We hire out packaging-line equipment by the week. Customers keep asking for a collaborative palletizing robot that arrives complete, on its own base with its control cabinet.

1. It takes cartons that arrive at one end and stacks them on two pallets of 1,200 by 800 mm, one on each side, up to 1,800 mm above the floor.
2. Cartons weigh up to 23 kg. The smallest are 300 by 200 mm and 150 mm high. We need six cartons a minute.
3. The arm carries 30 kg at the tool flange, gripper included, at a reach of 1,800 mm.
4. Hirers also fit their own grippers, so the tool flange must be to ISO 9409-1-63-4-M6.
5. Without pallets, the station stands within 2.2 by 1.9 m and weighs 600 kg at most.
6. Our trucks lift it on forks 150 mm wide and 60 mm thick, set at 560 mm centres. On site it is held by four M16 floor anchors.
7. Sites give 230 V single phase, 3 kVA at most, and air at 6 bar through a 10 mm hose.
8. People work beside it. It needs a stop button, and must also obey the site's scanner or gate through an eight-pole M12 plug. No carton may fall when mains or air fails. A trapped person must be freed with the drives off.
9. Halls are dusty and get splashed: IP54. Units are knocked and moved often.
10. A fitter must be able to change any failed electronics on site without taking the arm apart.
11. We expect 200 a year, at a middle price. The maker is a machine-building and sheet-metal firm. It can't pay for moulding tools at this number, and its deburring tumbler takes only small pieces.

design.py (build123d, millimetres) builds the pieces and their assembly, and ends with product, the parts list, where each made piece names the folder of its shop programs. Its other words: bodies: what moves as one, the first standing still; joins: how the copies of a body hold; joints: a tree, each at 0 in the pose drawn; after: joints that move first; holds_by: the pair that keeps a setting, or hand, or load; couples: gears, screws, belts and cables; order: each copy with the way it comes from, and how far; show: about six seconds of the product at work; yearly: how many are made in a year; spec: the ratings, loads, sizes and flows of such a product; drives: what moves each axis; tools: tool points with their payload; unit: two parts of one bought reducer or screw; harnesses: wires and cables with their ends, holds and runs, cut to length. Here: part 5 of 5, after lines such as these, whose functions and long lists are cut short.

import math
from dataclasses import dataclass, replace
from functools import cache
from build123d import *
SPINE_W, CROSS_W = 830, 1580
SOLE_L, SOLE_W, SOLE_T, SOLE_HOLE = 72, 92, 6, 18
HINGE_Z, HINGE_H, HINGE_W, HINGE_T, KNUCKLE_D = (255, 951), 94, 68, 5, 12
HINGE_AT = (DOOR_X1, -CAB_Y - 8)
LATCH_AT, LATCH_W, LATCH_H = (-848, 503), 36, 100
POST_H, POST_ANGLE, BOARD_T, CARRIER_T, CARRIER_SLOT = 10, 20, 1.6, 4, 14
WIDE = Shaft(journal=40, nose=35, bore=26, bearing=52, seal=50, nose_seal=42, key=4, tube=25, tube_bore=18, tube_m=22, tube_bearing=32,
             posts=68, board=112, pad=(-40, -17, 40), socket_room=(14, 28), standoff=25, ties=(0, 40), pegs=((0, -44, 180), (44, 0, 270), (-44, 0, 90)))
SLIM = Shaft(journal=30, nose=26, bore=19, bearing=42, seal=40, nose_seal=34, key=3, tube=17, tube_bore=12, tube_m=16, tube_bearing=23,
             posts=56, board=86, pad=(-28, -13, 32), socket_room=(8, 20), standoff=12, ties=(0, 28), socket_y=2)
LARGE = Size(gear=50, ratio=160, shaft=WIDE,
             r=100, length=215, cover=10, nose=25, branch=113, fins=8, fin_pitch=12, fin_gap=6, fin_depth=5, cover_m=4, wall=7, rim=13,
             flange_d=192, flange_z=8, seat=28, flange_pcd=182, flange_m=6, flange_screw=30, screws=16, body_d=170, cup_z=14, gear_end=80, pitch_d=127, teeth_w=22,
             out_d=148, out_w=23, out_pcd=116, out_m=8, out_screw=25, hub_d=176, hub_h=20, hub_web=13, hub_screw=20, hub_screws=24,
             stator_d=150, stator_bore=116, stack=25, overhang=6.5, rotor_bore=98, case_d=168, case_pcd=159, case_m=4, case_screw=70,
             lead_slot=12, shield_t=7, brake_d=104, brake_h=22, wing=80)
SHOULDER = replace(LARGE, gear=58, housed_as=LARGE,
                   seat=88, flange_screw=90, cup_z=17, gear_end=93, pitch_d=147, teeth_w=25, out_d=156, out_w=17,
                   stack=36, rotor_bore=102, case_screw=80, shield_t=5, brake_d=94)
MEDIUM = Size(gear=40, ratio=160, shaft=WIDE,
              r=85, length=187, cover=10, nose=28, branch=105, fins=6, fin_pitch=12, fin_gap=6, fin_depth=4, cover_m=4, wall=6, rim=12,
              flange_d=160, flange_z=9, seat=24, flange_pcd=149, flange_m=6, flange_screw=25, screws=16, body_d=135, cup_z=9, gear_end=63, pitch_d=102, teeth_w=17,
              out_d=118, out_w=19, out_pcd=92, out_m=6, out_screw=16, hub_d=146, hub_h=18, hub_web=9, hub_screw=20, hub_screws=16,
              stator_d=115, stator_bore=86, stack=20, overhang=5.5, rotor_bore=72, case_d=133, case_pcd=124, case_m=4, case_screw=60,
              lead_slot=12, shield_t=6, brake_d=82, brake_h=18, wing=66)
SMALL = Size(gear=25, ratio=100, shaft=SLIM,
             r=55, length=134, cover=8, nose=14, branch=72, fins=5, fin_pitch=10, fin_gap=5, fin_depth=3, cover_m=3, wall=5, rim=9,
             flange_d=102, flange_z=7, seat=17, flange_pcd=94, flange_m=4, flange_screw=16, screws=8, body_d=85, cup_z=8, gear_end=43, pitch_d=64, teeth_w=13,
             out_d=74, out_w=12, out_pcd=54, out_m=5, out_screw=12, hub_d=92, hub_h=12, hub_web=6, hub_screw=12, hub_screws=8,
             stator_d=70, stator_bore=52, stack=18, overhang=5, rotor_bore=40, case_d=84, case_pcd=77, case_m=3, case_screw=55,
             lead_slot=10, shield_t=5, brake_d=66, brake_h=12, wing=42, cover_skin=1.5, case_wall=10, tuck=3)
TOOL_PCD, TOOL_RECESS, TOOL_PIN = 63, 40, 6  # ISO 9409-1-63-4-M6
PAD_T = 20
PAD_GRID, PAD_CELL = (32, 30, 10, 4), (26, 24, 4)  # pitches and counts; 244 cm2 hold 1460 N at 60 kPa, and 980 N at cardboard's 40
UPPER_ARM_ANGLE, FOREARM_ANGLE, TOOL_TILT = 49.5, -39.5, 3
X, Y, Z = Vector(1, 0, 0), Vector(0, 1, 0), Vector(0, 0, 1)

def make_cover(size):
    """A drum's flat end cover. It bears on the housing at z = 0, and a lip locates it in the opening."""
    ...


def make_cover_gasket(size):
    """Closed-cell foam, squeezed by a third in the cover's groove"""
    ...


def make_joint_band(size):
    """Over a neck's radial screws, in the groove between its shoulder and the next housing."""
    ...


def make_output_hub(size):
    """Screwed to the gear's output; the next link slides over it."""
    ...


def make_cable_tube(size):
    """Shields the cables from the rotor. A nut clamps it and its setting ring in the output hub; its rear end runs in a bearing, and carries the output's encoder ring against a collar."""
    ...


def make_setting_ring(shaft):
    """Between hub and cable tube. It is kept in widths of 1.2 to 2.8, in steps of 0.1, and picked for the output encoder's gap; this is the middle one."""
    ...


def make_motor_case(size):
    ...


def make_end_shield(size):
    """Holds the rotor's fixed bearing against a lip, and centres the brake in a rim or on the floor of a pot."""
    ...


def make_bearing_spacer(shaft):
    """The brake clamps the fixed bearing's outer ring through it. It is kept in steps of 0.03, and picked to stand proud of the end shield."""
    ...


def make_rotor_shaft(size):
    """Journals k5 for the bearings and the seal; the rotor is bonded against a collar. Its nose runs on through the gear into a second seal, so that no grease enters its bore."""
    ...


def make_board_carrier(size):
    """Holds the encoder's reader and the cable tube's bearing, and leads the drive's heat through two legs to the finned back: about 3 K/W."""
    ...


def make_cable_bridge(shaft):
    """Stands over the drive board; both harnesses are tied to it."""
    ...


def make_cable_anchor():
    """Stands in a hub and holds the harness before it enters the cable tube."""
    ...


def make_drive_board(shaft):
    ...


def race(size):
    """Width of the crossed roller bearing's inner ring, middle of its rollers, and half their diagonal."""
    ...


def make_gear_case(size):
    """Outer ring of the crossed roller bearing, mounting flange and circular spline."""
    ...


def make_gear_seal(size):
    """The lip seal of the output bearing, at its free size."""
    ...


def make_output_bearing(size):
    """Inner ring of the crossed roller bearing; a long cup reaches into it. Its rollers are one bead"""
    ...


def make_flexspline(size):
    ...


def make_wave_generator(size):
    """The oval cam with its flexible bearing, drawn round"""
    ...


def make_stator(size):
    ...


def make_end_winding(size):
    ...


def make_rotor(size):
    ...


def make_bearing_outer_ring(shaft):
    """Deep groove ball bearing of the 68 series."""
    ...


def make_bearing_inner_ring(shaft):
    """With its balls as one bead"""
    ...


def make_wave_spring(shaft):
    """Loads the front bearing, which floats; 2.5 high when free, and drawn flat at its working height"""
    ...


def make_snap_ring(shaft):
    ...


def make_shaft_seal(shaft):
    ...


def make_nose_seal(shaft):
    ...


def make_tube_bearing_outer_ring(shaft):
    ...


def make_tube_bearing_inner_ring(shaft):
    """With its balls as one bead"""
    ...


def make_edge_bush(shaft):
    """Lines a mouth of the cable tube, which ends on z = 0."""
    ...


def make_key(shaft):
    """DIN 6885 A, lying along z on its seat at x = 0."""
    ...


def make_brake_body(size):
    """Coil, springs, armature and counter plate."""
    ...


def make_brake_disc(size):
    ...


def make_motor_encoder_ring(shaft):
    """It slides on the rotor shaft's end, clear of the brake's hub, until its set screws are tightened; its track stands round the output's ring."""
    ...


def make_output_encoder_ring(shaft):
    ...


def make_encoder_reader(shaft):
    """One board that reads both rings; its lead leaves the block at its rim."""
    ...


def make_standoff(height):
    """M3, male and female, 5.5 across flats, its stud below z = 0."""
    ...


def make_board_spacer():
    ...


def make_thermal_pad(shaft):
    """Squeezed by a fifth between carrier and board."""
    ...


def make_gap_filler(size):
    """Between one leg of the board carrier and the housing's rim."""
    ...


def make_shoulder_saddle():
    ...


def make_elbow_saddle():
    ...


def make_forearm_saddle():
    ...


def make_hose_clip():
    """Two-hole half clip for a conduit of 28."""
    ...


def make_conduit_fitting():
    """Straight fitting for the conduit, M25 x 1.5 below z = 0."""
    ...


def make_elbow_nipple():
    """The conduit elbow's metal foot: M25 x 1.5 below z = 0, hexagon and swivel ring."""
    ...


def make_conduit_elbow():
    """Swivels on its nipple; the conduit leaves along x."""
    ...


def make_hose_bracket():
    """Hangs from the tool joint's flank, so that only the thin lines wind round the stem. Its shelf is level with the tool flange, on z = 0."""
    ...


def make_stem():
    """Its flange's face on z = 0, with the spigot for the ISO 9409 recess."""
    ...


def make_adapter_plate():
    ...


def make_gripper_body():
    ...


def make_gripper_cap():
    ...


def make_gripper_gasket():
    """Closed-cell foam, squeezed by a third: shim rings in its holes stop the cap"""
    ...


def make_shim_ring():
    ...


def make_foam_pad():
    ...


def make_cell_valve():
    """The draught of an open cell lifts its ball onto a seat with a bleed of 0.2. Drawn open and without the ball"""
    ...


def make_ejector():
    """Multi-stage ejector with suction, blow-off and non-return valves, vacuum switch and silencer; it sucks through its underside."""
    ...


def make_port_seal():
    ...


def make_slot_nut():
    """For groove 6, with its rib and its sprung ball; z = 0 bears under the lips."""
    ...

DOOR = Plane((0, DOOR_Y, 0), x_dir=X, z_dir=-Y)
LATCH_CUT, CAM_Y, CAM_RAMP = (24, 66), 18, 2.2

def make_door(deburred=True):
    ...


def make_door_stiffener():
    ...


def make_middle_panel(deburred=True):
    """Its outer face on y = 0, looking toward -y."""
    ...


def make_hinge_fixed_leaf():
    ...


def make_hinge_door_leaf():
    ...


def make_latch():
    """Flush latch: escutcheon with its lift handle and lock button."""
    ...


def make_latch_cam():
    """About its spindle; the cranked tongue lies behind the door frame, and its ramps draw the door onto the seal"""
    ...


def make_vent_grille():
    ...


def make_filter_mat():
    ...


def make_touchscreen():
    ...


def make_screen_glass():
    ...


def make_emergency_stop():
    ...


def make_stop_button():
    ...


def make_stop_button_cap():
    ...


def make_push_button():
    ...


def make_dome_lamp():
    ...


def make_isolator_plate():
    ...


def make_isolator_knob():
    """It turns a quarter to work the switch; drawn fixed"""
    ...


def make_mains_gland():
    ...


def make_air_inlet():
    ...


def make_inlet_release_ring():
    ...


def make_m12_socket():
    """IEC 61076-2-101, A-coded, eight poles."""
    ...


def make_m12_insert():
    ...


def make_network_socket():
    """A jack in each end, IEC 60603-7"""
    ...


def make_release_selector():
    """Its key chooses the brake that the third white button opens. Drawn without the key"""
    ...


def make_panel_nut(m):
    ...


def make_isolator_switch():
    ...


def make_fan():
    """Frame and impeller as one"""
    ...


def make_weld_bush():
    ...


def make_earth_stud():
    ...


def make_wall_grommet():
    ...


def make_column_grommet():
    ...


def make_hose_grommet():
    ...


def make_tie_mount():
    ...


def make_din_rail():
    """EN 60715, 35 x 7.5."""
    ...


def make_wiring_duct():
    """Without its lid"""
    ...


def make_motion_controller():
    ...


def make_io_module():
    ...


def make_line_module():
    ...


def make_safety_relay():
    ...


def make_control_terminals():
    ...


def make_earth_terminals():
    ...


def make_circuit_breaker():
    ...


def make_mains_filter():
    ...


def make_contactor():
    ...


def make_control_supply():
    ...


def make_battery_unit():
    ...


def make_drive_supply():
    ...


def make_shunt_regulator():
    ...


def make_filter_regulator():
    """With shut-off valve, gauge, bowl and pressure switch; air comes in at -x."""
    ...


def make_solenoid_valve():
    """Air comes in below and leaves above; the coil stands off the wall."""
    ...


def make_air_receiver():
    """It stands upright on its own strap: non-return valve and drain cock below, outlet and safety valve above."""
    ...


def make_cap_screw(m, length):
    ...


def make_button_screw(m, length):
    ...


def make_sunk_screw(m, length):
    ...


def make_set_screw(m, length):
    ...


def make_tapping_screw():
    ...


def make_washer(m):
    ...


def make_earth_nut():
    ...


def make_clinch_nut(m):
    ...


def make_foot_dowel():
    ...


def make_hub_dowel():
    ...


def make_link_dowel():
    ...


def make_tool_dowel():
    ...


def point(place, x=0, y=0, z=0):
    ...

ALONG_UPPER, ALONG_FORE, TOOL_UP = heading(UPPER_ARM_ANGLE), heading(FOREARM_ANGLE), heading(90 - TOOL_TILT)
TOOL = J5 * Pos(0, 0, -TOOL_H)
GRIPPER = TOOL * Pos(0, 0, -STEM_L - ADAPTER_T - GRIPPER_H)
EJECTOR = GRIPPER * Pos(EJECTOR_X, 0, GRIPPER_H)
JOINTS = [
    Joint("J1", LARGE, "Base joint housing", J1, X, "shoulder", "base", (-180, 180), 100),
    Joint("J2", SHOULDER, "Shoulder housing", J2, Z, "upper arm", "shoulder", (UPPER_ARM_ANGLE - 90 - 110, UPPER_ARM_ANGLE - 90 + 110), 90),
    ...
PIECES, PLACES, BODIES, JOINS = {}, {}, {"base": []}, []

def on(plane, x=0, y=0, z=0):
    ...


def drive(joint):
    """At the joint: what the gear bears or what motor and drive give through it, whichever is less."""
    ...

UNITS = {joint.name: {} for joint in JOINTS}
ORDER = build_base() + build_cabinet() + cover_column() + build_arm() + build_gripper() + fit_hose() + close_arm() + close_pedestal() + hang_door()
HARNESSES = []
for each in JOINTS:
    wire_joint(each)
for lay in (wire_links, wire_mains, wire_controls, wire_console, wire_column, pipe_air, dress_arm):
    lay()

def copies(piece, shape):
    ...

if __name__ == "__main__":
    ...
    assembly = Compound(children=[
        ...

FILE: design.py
        *copies("Board carrier 50", make_board_carrier(LARGE)),  # Board carrier 50
        *copies("Motor case 58", make_motor_case(SHOULDER)),  # Motor case 58
        *copies("End shield 58", make_end_shield(SHOULDER)),  # End shield 58
        *copies("Rotor shaft 58", make_rotor_shaft(SHOULDER)),  # Rotor shaft 58
        *copies("Drive board 40", make_drive_board(WIDE)),  # Drive board 40
        *copies("Bearing spacer 40", make_bearing_spacer(WIDE)),  # Bearing spacer 40
        *copies("Setting ring 40", make_setting_ring(WIDE)),  # Setting ring 40
        *copies("Cable bridge 40", make_cable_bridge(WIDE)),  # Cable bridge 40
        *copies("Cable anchor", make_cable_anchor()),  # Cable anchor
        *copies("Shoulder saddle", make_shoulder_saddle()),  # Shoulder saddle
        *copies("Elbow saddle", make_elbow_saddle()),  # Elbow saddle
        *copies("Forearm saddle", make_forearm_saddle()),  # Forearm saddle
        *copies("Motor case 40", make_motor_case(MEDIUM)),  # Motor case 40
        *copies("End shield 40", make_end_shield(MEDIUM)),  # End shield 40
        *copies("Cable tube 40", make_cable_tube(MEDIUM)),  # Cable tube 40
        *copies("Output hub 40", make_output_hub(MEDIUM)),  # Output hub 40
        *copies("Rotor shaft 40", make_rotor_shaft(MEDIUM)),  # Rotor shaft 40
        *copies("Cover 40", make_cover(MEDIUM)),  # Cover 40
        *copies("Cover gasket 40", make_cover_gasket(MEDIUM)),  # Cover gasket 40
        *copies("Joint band 40", make_joint_band(MEDIUM)),  # Joint band 40
        *copies("Board carrier 40", make_board_carrier(MEDIUM)),  # Board carrier 40

        *copies("Motor case 25", make_motor_case(SMALL)),  # Motor case 25
        *copies("End shield 25", make_end_shield(SMALL)),  # End shield 25
        *copies("Cable tube 25", make_cable_tube(SMALL)),  # Cable tube 25
        *copies("Output hub 25", make_output_hub(SMALL)),  # Output hub 25
        *copies("Rotor shaft 25", make_rotor_shaft(SMALL)),  # Rotor shaft 25
        *copies("Cover 25", make_cover(SMALL)),  # Cover 25
        *copies("Cover gasket 25", make_cover_gasket(SMALL)),  # Cover gasket 25
        *copies("Joint band 25", make_joint_band(SMALL)),  # Joint band 25
        *copies("Board carrier 25", make_board_carrier(SMALL)),  # Board carrier 25
        *copies("Drive board 30", make_drive_board(SLIM)),  # Drive board 30
        *copies("Bearing spacer 30", make_bearing_spacer(SLIM)),  # Bearing spacer 30
        *copies("Setting ring 30", make_setting_ring(SLIM)),  # Setting ring 30
        *copies("Cable bridge 30", make_cable_bridge(SLIM)),  # Cable bridge 30
        *copies("Gripper body", make_gripper_body()),  # Gripper body
        *copies("Gripper cap", make_gripper_cap()),  # Gripper cap
        *copies("Gripper gasket", make_gripper_gasket()),  # Gripper gasket
        *copies("Foam pad", make_foam_pad()),  # Foam pad
        *copies("Stem", make_stem()),  # Stem
        *copies("Adapter plate", make_adapter_plate()),  # Adapter plate
        *copies("Hose bracket", make_hose_bracket()),  # Hose bracket
        *copies("Middle panel", make_middle_panel()),  # Middle panel
        *copies("Door", make_door()),  # Door
        *copies("Door stiffener", make_door_stiffener()),  # Door stiffener
        *copies("Washer M16", make_washer(16)),  # Washer M16
        *copies("Column grommet", make_column_grommet()),  # Column grommet
        *copies("Weld bush", make_weld_bush()),  # Weld bush
        *copies("Clinch nut M4", make_clinch_nut(4)),  # Clinch nut M4
        *copies("Clinch nut M5", make_clinch_nut(5)),  # Clinch nut M5
        *copies("Earth stud", make_earth_stud()),  # Earth stud
        *copies("Earth nut", make_earth_nut()),  # Earth nut
        *copies("Tie mount", make_tie_mount()),  # Tie mount
        *copies("DIN rail", make_din_rail()),  # DIN rail
        *copies("Wiring duct", make_wiring_duct()),  # Wiring duct
        *copies("Drive supply", make_drive_supply()),  # Drive supply
        *copies("Shunt regulator", make_shunt_regulator()),  # Shunt regulator
        *copies("Control terminals", make_control_terminals()),  # Control terminals
        *copies("Safety relay", make_safety_relay()),  # Safety relay
        *copies("IO module", make_io_module()),  # IO module
        *copies("Line module", make_line_module()),  # Line module
        *copies("Motion controller", make_motion_controller()),  # Motion controller
        *copies("Earth terminals", make_earth_terminals()),  # Earth terminals
        *copies("Circuit breaker", make_circuit_breaker()),  # Circuit breaker
        *copies("Mains filter", make_mains_filter()),  # Mains filter
        *copies("Control supply", make_control_supply()),  # Control supply
        *copies("Battery unit", make_battery_unit()),  # Battery unit
        *copies("Contactor", make_contactor()),  # Contactor
        *copies("Wall grommet", make_wall_grommet()),  # Wall grommet
        *copies("Hose grommet", make_hose_grommet()),  # Hose grommet
        *copies("Air receiver", make_air_receiver()),  # Air receiver
        *copies("Filter regulator", make_filter_regulator()),  # Filter regulator
        *copies("Solenoid valve", make_solenoid_valve()),  # Solenoid valve
        *copies("Touchscreen", make_touchscreen()),  # Touchscreen
        *copies("Screen glass", make_screen_glass()),  # Screen glass
        *copies("Emergency stop", make_emergency_stop()),  # Emergency stop
        *copies("Panel nut M22", make_panel_nut(22)),  # Panel nut M22
        *copies("Stop button", make_stop_button()),  # Stop button
        *copies("Stop button cap", make_stop_button_cap()),  # Stop button cap
        *copies("Push button", make_push_button()),  # Push button
        *copies("Panel nut M16", make_panel_nut(16)),  # Panel nut M16
        *copies("Green lamp", make_dome_lamp()),  # Green lamp
        *copies("Red lamp", make_dome_lamp()),  # Red lamp
        *copies("Mains gland", make_mains_gland()),  # Mains gland
        *copies("Panel nut M25", make_panel_nut(25)),  # Panel nut M25
        *copies("Guard socket", make_m12_socket()),  # Guard socket
        *copies("Guard insert", make_m12_insert()),  # Guard insert
        *copies("Line socket", make_m12_socket()),  # Line socket
        *copies("Line insert", make_m12_insert()),  # Line insert
        *copies("Network socket", make_network_socket()),  # Network socket
        *copies("Release selector", make_release_selector()),  # Release selector
        *copies("Air inlet", make_air_inlet()),  # Air inlet
        *copies("Inlet release ring", make_inlet_release_ring()),  # Inlet release ring
        *copies("Panel nut M20", make_panel_nut(20)),  # Panel nut M20
        *copies("Fan", make_fan()),  # Fan
        *copies("Vent grille", make_vent_grille()),  # Vent grille
        *copies("Filter mat", make_filter_mat()),  # Filter mat
        *copies("Isolator plate", make_isolator_plate()),  # Isolator plate
        *copies("Isolator knob", make_isolator_knob()),  # Isolator knob
        *copies("Isolator switch", make_isolator_switch()),  # Isolator switch
        *copies("Foot dowel", make_foot_dowel()),  # Foot dowel
        *copies("Hub dowel", make_hub_dowel()),  # Hub dowel
        *copies("Link dowel", make_link_dowel()),  # Link dowel
        *copies("Washer M12", make_washer(12)),  # Washer M12
        *copies("Gear case 50", make_gear_case(LARGE)),  # Gear case 50
        *copies("Output bearing 50", make_output_bearing(LARGE)),  # Output bearing 50
        *copies("Flexspline 50", make_flexspline(LARGE)),  # Flexspline 50
        *copies("Wave generator 50", make_wave_generator(LARGE)),  # Wave generator 50
        *copies("Gear seal 50", make_gear_seal(LARGE)),  # Gear seal 50
        *copies("Stator 50", make_stator(LARGE)),  # Stator 50
        *copies("End winding 50", make_end_winding(LARGE)),  # End winding 50
        *copies("Rotor 50", make_rotor(LARGE)),  # Rotor 50
        *copies("Brake body 50", make_brake_body(LARGE)),  # Brake body 50
        *copies("Brake disc 50", make_brake_disc(LARGE)),  # Brake disc 50
        *copies("Gap filler 50", make_gap_filler(LARGE)),  # Gap filler 50
        *copies("Gear case 58", make_gear_case(SHOULDER)),  # Gear case 58
        *copies("Output bearing 58", make_output_bearing(SHOULDER)),  # Output bearing 58
        *copies("Flexspline 58", make_flexspline(SHOULDER)),  # Flexspline 58
        *copies("Wave generator 58", make_wave_generator(SHOULDER)),  # Wave generator 58
        *copies("Gear seal 58", make_gear_seal(SHOULDER)),  # Gear seal 58
        *copies("Stator 58", make_stator(SHOULDER)),  # Stator 58
        *copies("End winding 58", make_end_winding(SHOULDER)),  # End winding 58
        *copies("Rotor 58", make_rotor(SHOULDER)),  # Rotor 58
        *copies("Brake body 58", make_brake_body(SHOULDER)),  # Brake body 58
        *copies("Brake disc 58", make_brake_disc(SHOULDER)),  # Brake disc 58
        *copies("Bearing outer ring 40", make_bearing_outer_ring(WIDE)),  # Bearing outer ring 40
        *copies("Bearing inner ring 40", make_bearing_inner_ring(WIDE)),  # Bearing inner ring 40
        *copies("Wave spring 40", make_wave_spring(WIDE)),  # Wave spring 40
        *copies("Shaft seal 40", make_shaft_seal(WIDE)),  # Shaft seal 40
        *copies("Nose seal 40", make_nose_seal(WIDE)),  # Nose seal 40
        *copies("Snap ring 40", make_snap_ring(WIDE)),  # Snap ring 40
        *copies("Tube bearing outer ring 40", make_tube_bearing_outer_ring(WIDE)),  # Tube bearing outer ring 40
        *copies("Tube bearing inner ring 40", make_tube_bearing_inner_ring(WIDE)),  # Tube bearing inner ring 40
        *copies("Edge bush 40", make_edge_bush(WIDE)),  # Edge bush 40
        *copies("Thermal pad 40", make_thermal_pad(WIDE)),  # Thermal pad 40
        *copies("Key 40", make_key(WIDE)),  # Key 40
        *copies("Motor encoder ring 40", make_motor_encoder_ring(WIDE)),  # Motor encoder ring 40
        *copies("Output encoder ring 40", make_output_encoder_ring(WIDE)),  # Output encoder ring 40
        *copies("Encoder reader 40", make_encoder_reader(WIDE)),  # Encoder reader 40
        *copies("Standoff M3x10", make_standoff(POST_H)),  # Standoff M3x10
        *copies("Standoff M3x25", make_standoff(WIDE.standoff)),  # Standoff M3x25
        *copies("Standoff M3x12", make_standoff(SLIM.standoff)),  # Standoff M3x12
        *copies("Board spacer", make_board_spacer()),  # Board spacer
        *copies("Gear case 40", make_gear_case(MEDIUM)),  # Gear case 40
        *copies("Output bearing 40", make_output_bearing(MEDIUM)),  # Output bearing 40
        *copies("Flexspline 40", make_flexspline(MEDIUM)),  # Flexspline 40
        *copies("Wave generator 40", make_wave_generator(MEDIUM)),  # Wave generator 40
        *copies("Gear seal 40", make_gear_seal(MEDIUM)),  # Gear seal 40
        *copies("Stator 40", make_stator(MEDIUM)),  # Stator 40
        *copies("End winding 40", make_end_winding(MEDIUM)),  # End winding 40
        *copies("Rotor 40", make_rotor(MEDIUM)),  # Rotor 40
        *copies("Brake body 40", make_brake_body(MEDIUM)),  # Brake body 40
        *copies("Brake disc 40", make_brake_disc(MEDIUM)),  # Brake disc 40
        *copies("Gap filler 40", make_gap_filler(MEDIUM)),  # Gap filler 40
        *copies("Gear case 25", make_gear_case(SMALL)),  # Gear case 25
        *copies("Output bearing 25", make_output_bearing(SMALL)),  # Output bearing 25
        *copies("Flexspline 25", make_flexspline(SMALL)),  # Flexspline 25
        *copies("Wave generator 25", make_wave_generator(SMALL)),  # Wave generator 25
        *copies("Gear seal 25", make_gear_seal(SMALL)),  # Gear seal 25
        *copies("Stator 25", make_stator(SMALL)),  # Stator 25
        *copies("End winding 25", make_end_winding(SMALL)),  # End winding 25
        *copies("Rotor 25", make_rotor(SMALL)),  # Rotor 25
        *copies("Brake body 25", make_brake_body(SMALL)),  # Brake body 25
        *copies("Brake disc 25", make_brake_disc(SMALL)),  # Brake disc 25
        *copies("Gap filler 25", make_gap_filler(SMALL)),  # Gap filler 25
        *copies("Bearing outer ring 30", make_bearing_outer_ring(SLIM)),  # Bearing outer ring 30
        *copies("Bearing inner ring 30", make_bearing_inner_ring(SLIM)),  # Bearing inner ring 30
        *copies("Wave spring 30", make_wave_spring(SLIM)),  # Wave spring 30
        *copies("Shaft seal 30", make_shaft_seal(SLIM)),  # Shaft seal 30
        *copies("Nose seal 30", make_nose_seal(SLIM)),  # Nose seal 30
        *copies("Snap ring 30", make_snap_ring(SLIM)),  # Snap ring 30
        *copies("Tube bearing outer ring 30", make_tube_bearing_outer_ring(SLIM)),  # Tube bearing outer ring 30
        *copies("Tube bearing inner ring 30", make_tube_bearing_inner_ring(SLIM)),  # Tube bearing inner ring 30
        *copies("Edge bush 30", make_edge_bush(SLIM)),  # Edge bush 30
        *copies("Thermal pad 30", make_thermal_pad(SLIM)),  # Thermal pad 30
        *copies("Key 30", make_key(SLIM)),  # Key 30
        *copies("Motor encoder ring 30", make_motor_encoder_ring(SLIM)),  # Motor encoder ring 30
        *copies("Output encoder ring 30", make_output_encoder_ring(SLIM)),  # Output encoder ring 30
        *copies("Encoder reader 30", make_encoder_reader(SLIM)),  # Encoder reader 30
        *copies("Slot nut", make_slot_nut()),  # Slot nut
        *copies("Ejector", make_ejector()),  # Ejector
        *copies("Cell valve", make_cell_valve()),  # Cell valve
        *copies("Shim ring", make_shim_ring()),  # Shim ring
        *copies("Tool dowel", make_tool_dowel()),  # Tool dowel
        *copies("Port seal", make_port_seal()),  # Port seal
        *copies("Conduit fitting", make_conduit_fitting()),  # Conduit fitting
        *copies("Conduit elbow", make_conduit_elbow()),  # Conduit elbow
        *copies("Elbow nipple", make_elbow_nipple()),  # Elbow nipple
        *copies("Hose clip", make_hose_clip()),  # Hose clip
        *copies("Hinge fixed leaf", make_hinge_fixed_leaf()),  # Hinge fixed leaf
        *copies("Hinge door leaf", make_hinge_door_leaf()),  # Hinge door leaf
        *copies("Latch", make_latch()),  # Latch
        *copies("Latch cam", make_latch_cam()),  # Latch cam
        *copies("Button screw M5x8", make_button_screw(5, 8)),  # Button screw M5x8
        *copies("Sunk screw M5x10", make_sunk_screw(5, 10)),  # Sunk screw M5x10
        *copies("Cap screw M16x45", make_cap_screw(16, 45)),  # Cap screw M16x45
        *copies("Button screw M4x6", make_button_screw(4, 6)),  # Button screw M4x6
        *copies("Button screw M6x12", make_button_screw(6, 12)),  # Button screw M6x12
        *copies("Cap screw M4x50", make_cap_screw(4, 50)),  # Cap screw M4x50
        *copies("Cap screw M12x45", make_cap_screw(12, 45)),  # Cap screw M12x45
        *copies("Cap screw M4x70", make_cap_screw(4, 70)),  # Cap screw M4x70
        *copies("Cap screw M4x80", make_cap_screw(4, 80)),  # Cap screw M4x80
        *copies("Cap screw M6x90", make_cap_screw(6, 90)),  # Cap screw M6x90
        *copies("Cap screw M4x20", make_cap_screw(4, 20)),  # Cap screw M4x20
        *copies("Cap screw M6x25", make_cap_screw(6, 25)),  # Cap screw M6x25
        *copies("Cap screw M8x25", make_cap_screw(8, 25)),  # Cap screw M8x25
        *copies("Button screw M3x6", make_button_screw(3, 6)),  # Button screw M3x6
        *copies("Button screw M3x8", make_button_screw(3, 8)),  # Button screw M3x8
        *copies("Sunk screw M3x10", make_sunk_screw(3, 10)),  # Sunk screw M3x10
        *copies("Set screw M3x6", make_set_screw(3, 6)),  # Set screw M3x6
        *copies("Sunk screw M6x20", make_sunk_screw(6, 20)),  # Sunk screw M6x20
        *copies("Button screw M4x10", make_button_screw(4, 10)),  # Button screw M4x10
        *copies("Cap screw M4x60", make_cap_screw(4, 60)),  # Cap screw M4x60
        *copies("Cap screw M6x30", make_cap_screw(6, 30)),  # Cap screw M6x30
        *copies("Cap screw M6x16", make_cap_screw(6, 16)),  # Cap screw M6x16
        *copies("Cap screw M3x55", make_cap_screw(3, 55)),  # Cap screw M3x55
        *copies("Cap screw M3x12", make_cap_screw(3, 12)),  # Cap screw M3x12
        *copies("Cap screw M4x16", make_cap_screw(4, 16)),  # Cap screw M4x16
        *copies("Sunk screw M4x12", make_sunk_screw(4, 12)),  # Sunk screw M4x12
        *copies("Button screw M4x12", make_button_screw(4, 12)),  # Button screw M4x12
        *copies("Cap screw M5x12", make_cap_screw(5, 12)),  # Cap screw M5x12
        *copies("Cap screw M5x16", make_cap_screw(5, 16)),  # Cap screw M5x16
        *copies("Button screw M6x16", make_button_screw(6, 16)),  # Button screw M6x16
        *copies("Tapping screw", make_tapping_screw()),  # Tapping screw
        *copies("Cap screw M4x10", make_cap_screw(4, 10)),  # Cap screw M4x10
        *copies("Cap screw M3x8", make_cap_screw(3, 8)),  # Cap screw M3x8
    ])


def hinge(joint):
    """J1 to J3 carry their housing round a hub that stands; J4 and J5 turn their hub."""
    carried = joint in JOINTS[:3]
    first, second = (joint.driven, joint.held) if carried else (joint.held, joint.driven)
    axis = {"J1": Z, "J5": TOOL_UP}.get(joint.name, Y)
    return [{"name": joint.name, "type": "hinge", "on": first, "moves": second, "at": point(joint.at, z=race(joint.size)[1]), "axis": axis, "range": joint.range},
            {"name": joint.name + " rotor", "type": "hinge", "on": joint.held, "moves": joint.name + " rotor", "at": point(joint.at, z=joint.size.stack_z), "axis": axis}]


def pose(j1, j2, j3, j5, seconds):
    """A move of the cycle; the wrist keeps the pad level."""
    return {"move": {"J1": j1, "J2": j2, "J3": j3, "J4": -j2 - j3 - TOOL_TILT, "J5": j5}, "seconds": seconds}


product = {
    "name": "Five-axis cobot palletizer on a cabinet base",
    "yearly": 200,
    "pieces": PIECES,
    "bodies": BODIES,
    "joins": JOINS,
    # the controller limits the axes, and keeps the arm off the cabinet and off itself
    "joints": [
        *[entry for joint in JOINTS for entry in hinge(joint)],
        {"name": "door", "type": "hinge", "on": "base", "moves": "door", "at": [*HINGE_AT, HINGE_Z[0]], "axis": Z, "range": [0, 175], "after": {"latch": 90}, "holds_by": "hand"},
        {"name": "latch", "type": "hinge", "on": "door", "moves": "latch cam", "at": point(on(DOOR, *LATCH_AT), 0, CAM_Y, -10), "axis": Y, "range": [0, 90],
         "holds_by": ["Latch-1", "Latch cam-1"]},
    ],
    "couples": [{"follows": joint.name + " rotor", "drive": joint.name, "ratio": joint.size.ratio * (1 if joint in JOINTS[:3] else -1),
                 "between": [UNITS[joint.name]["wave"], UNITS[joint.name]["cup"]], "unit": True} for joint in JOINTS],
    "drives": [drive(joint) for joint in JOINTS],
    # the gripper counts toward the payload, which leaves 26 kg for the carton
    "tools": [{"on": "Tool flange-1", "at": TOOL.position, "payload_kg": 30}],
    "harnesses": HARNESSES,
    "order": ORDER,
    # down to a carton over the crossbar, up, round to the pallet, down, up and home
    "show": [pose(0, 25, 8, 0, 1), pose(0, 5, 10, 0, 0.9), pose(-90, 5, 10, 90, 1.4), pose(-90, 38, 14, 90, 1.2), pose(-90, 5, 10, 90, 1.2),
             {"move": {joint.name: 0 for joint in JOINTS}, "seconds": 1.4}],
    "spec": {"grams": 475000, "volts": 230, "watts": 3000, "size": [None, CROSS_W + 2 * SOLE_L, None], "mates": [["Tool flange-1", f"PCD {TOOL_PCD}"]],
             "flows": [{"of": "air", "in": point(GRIPPER, PAD_GRID[0] / 2, PAD_GRID[1] / 2, -PAD_T / 2), "out": point(EJECTOR, z=10)}]},
}
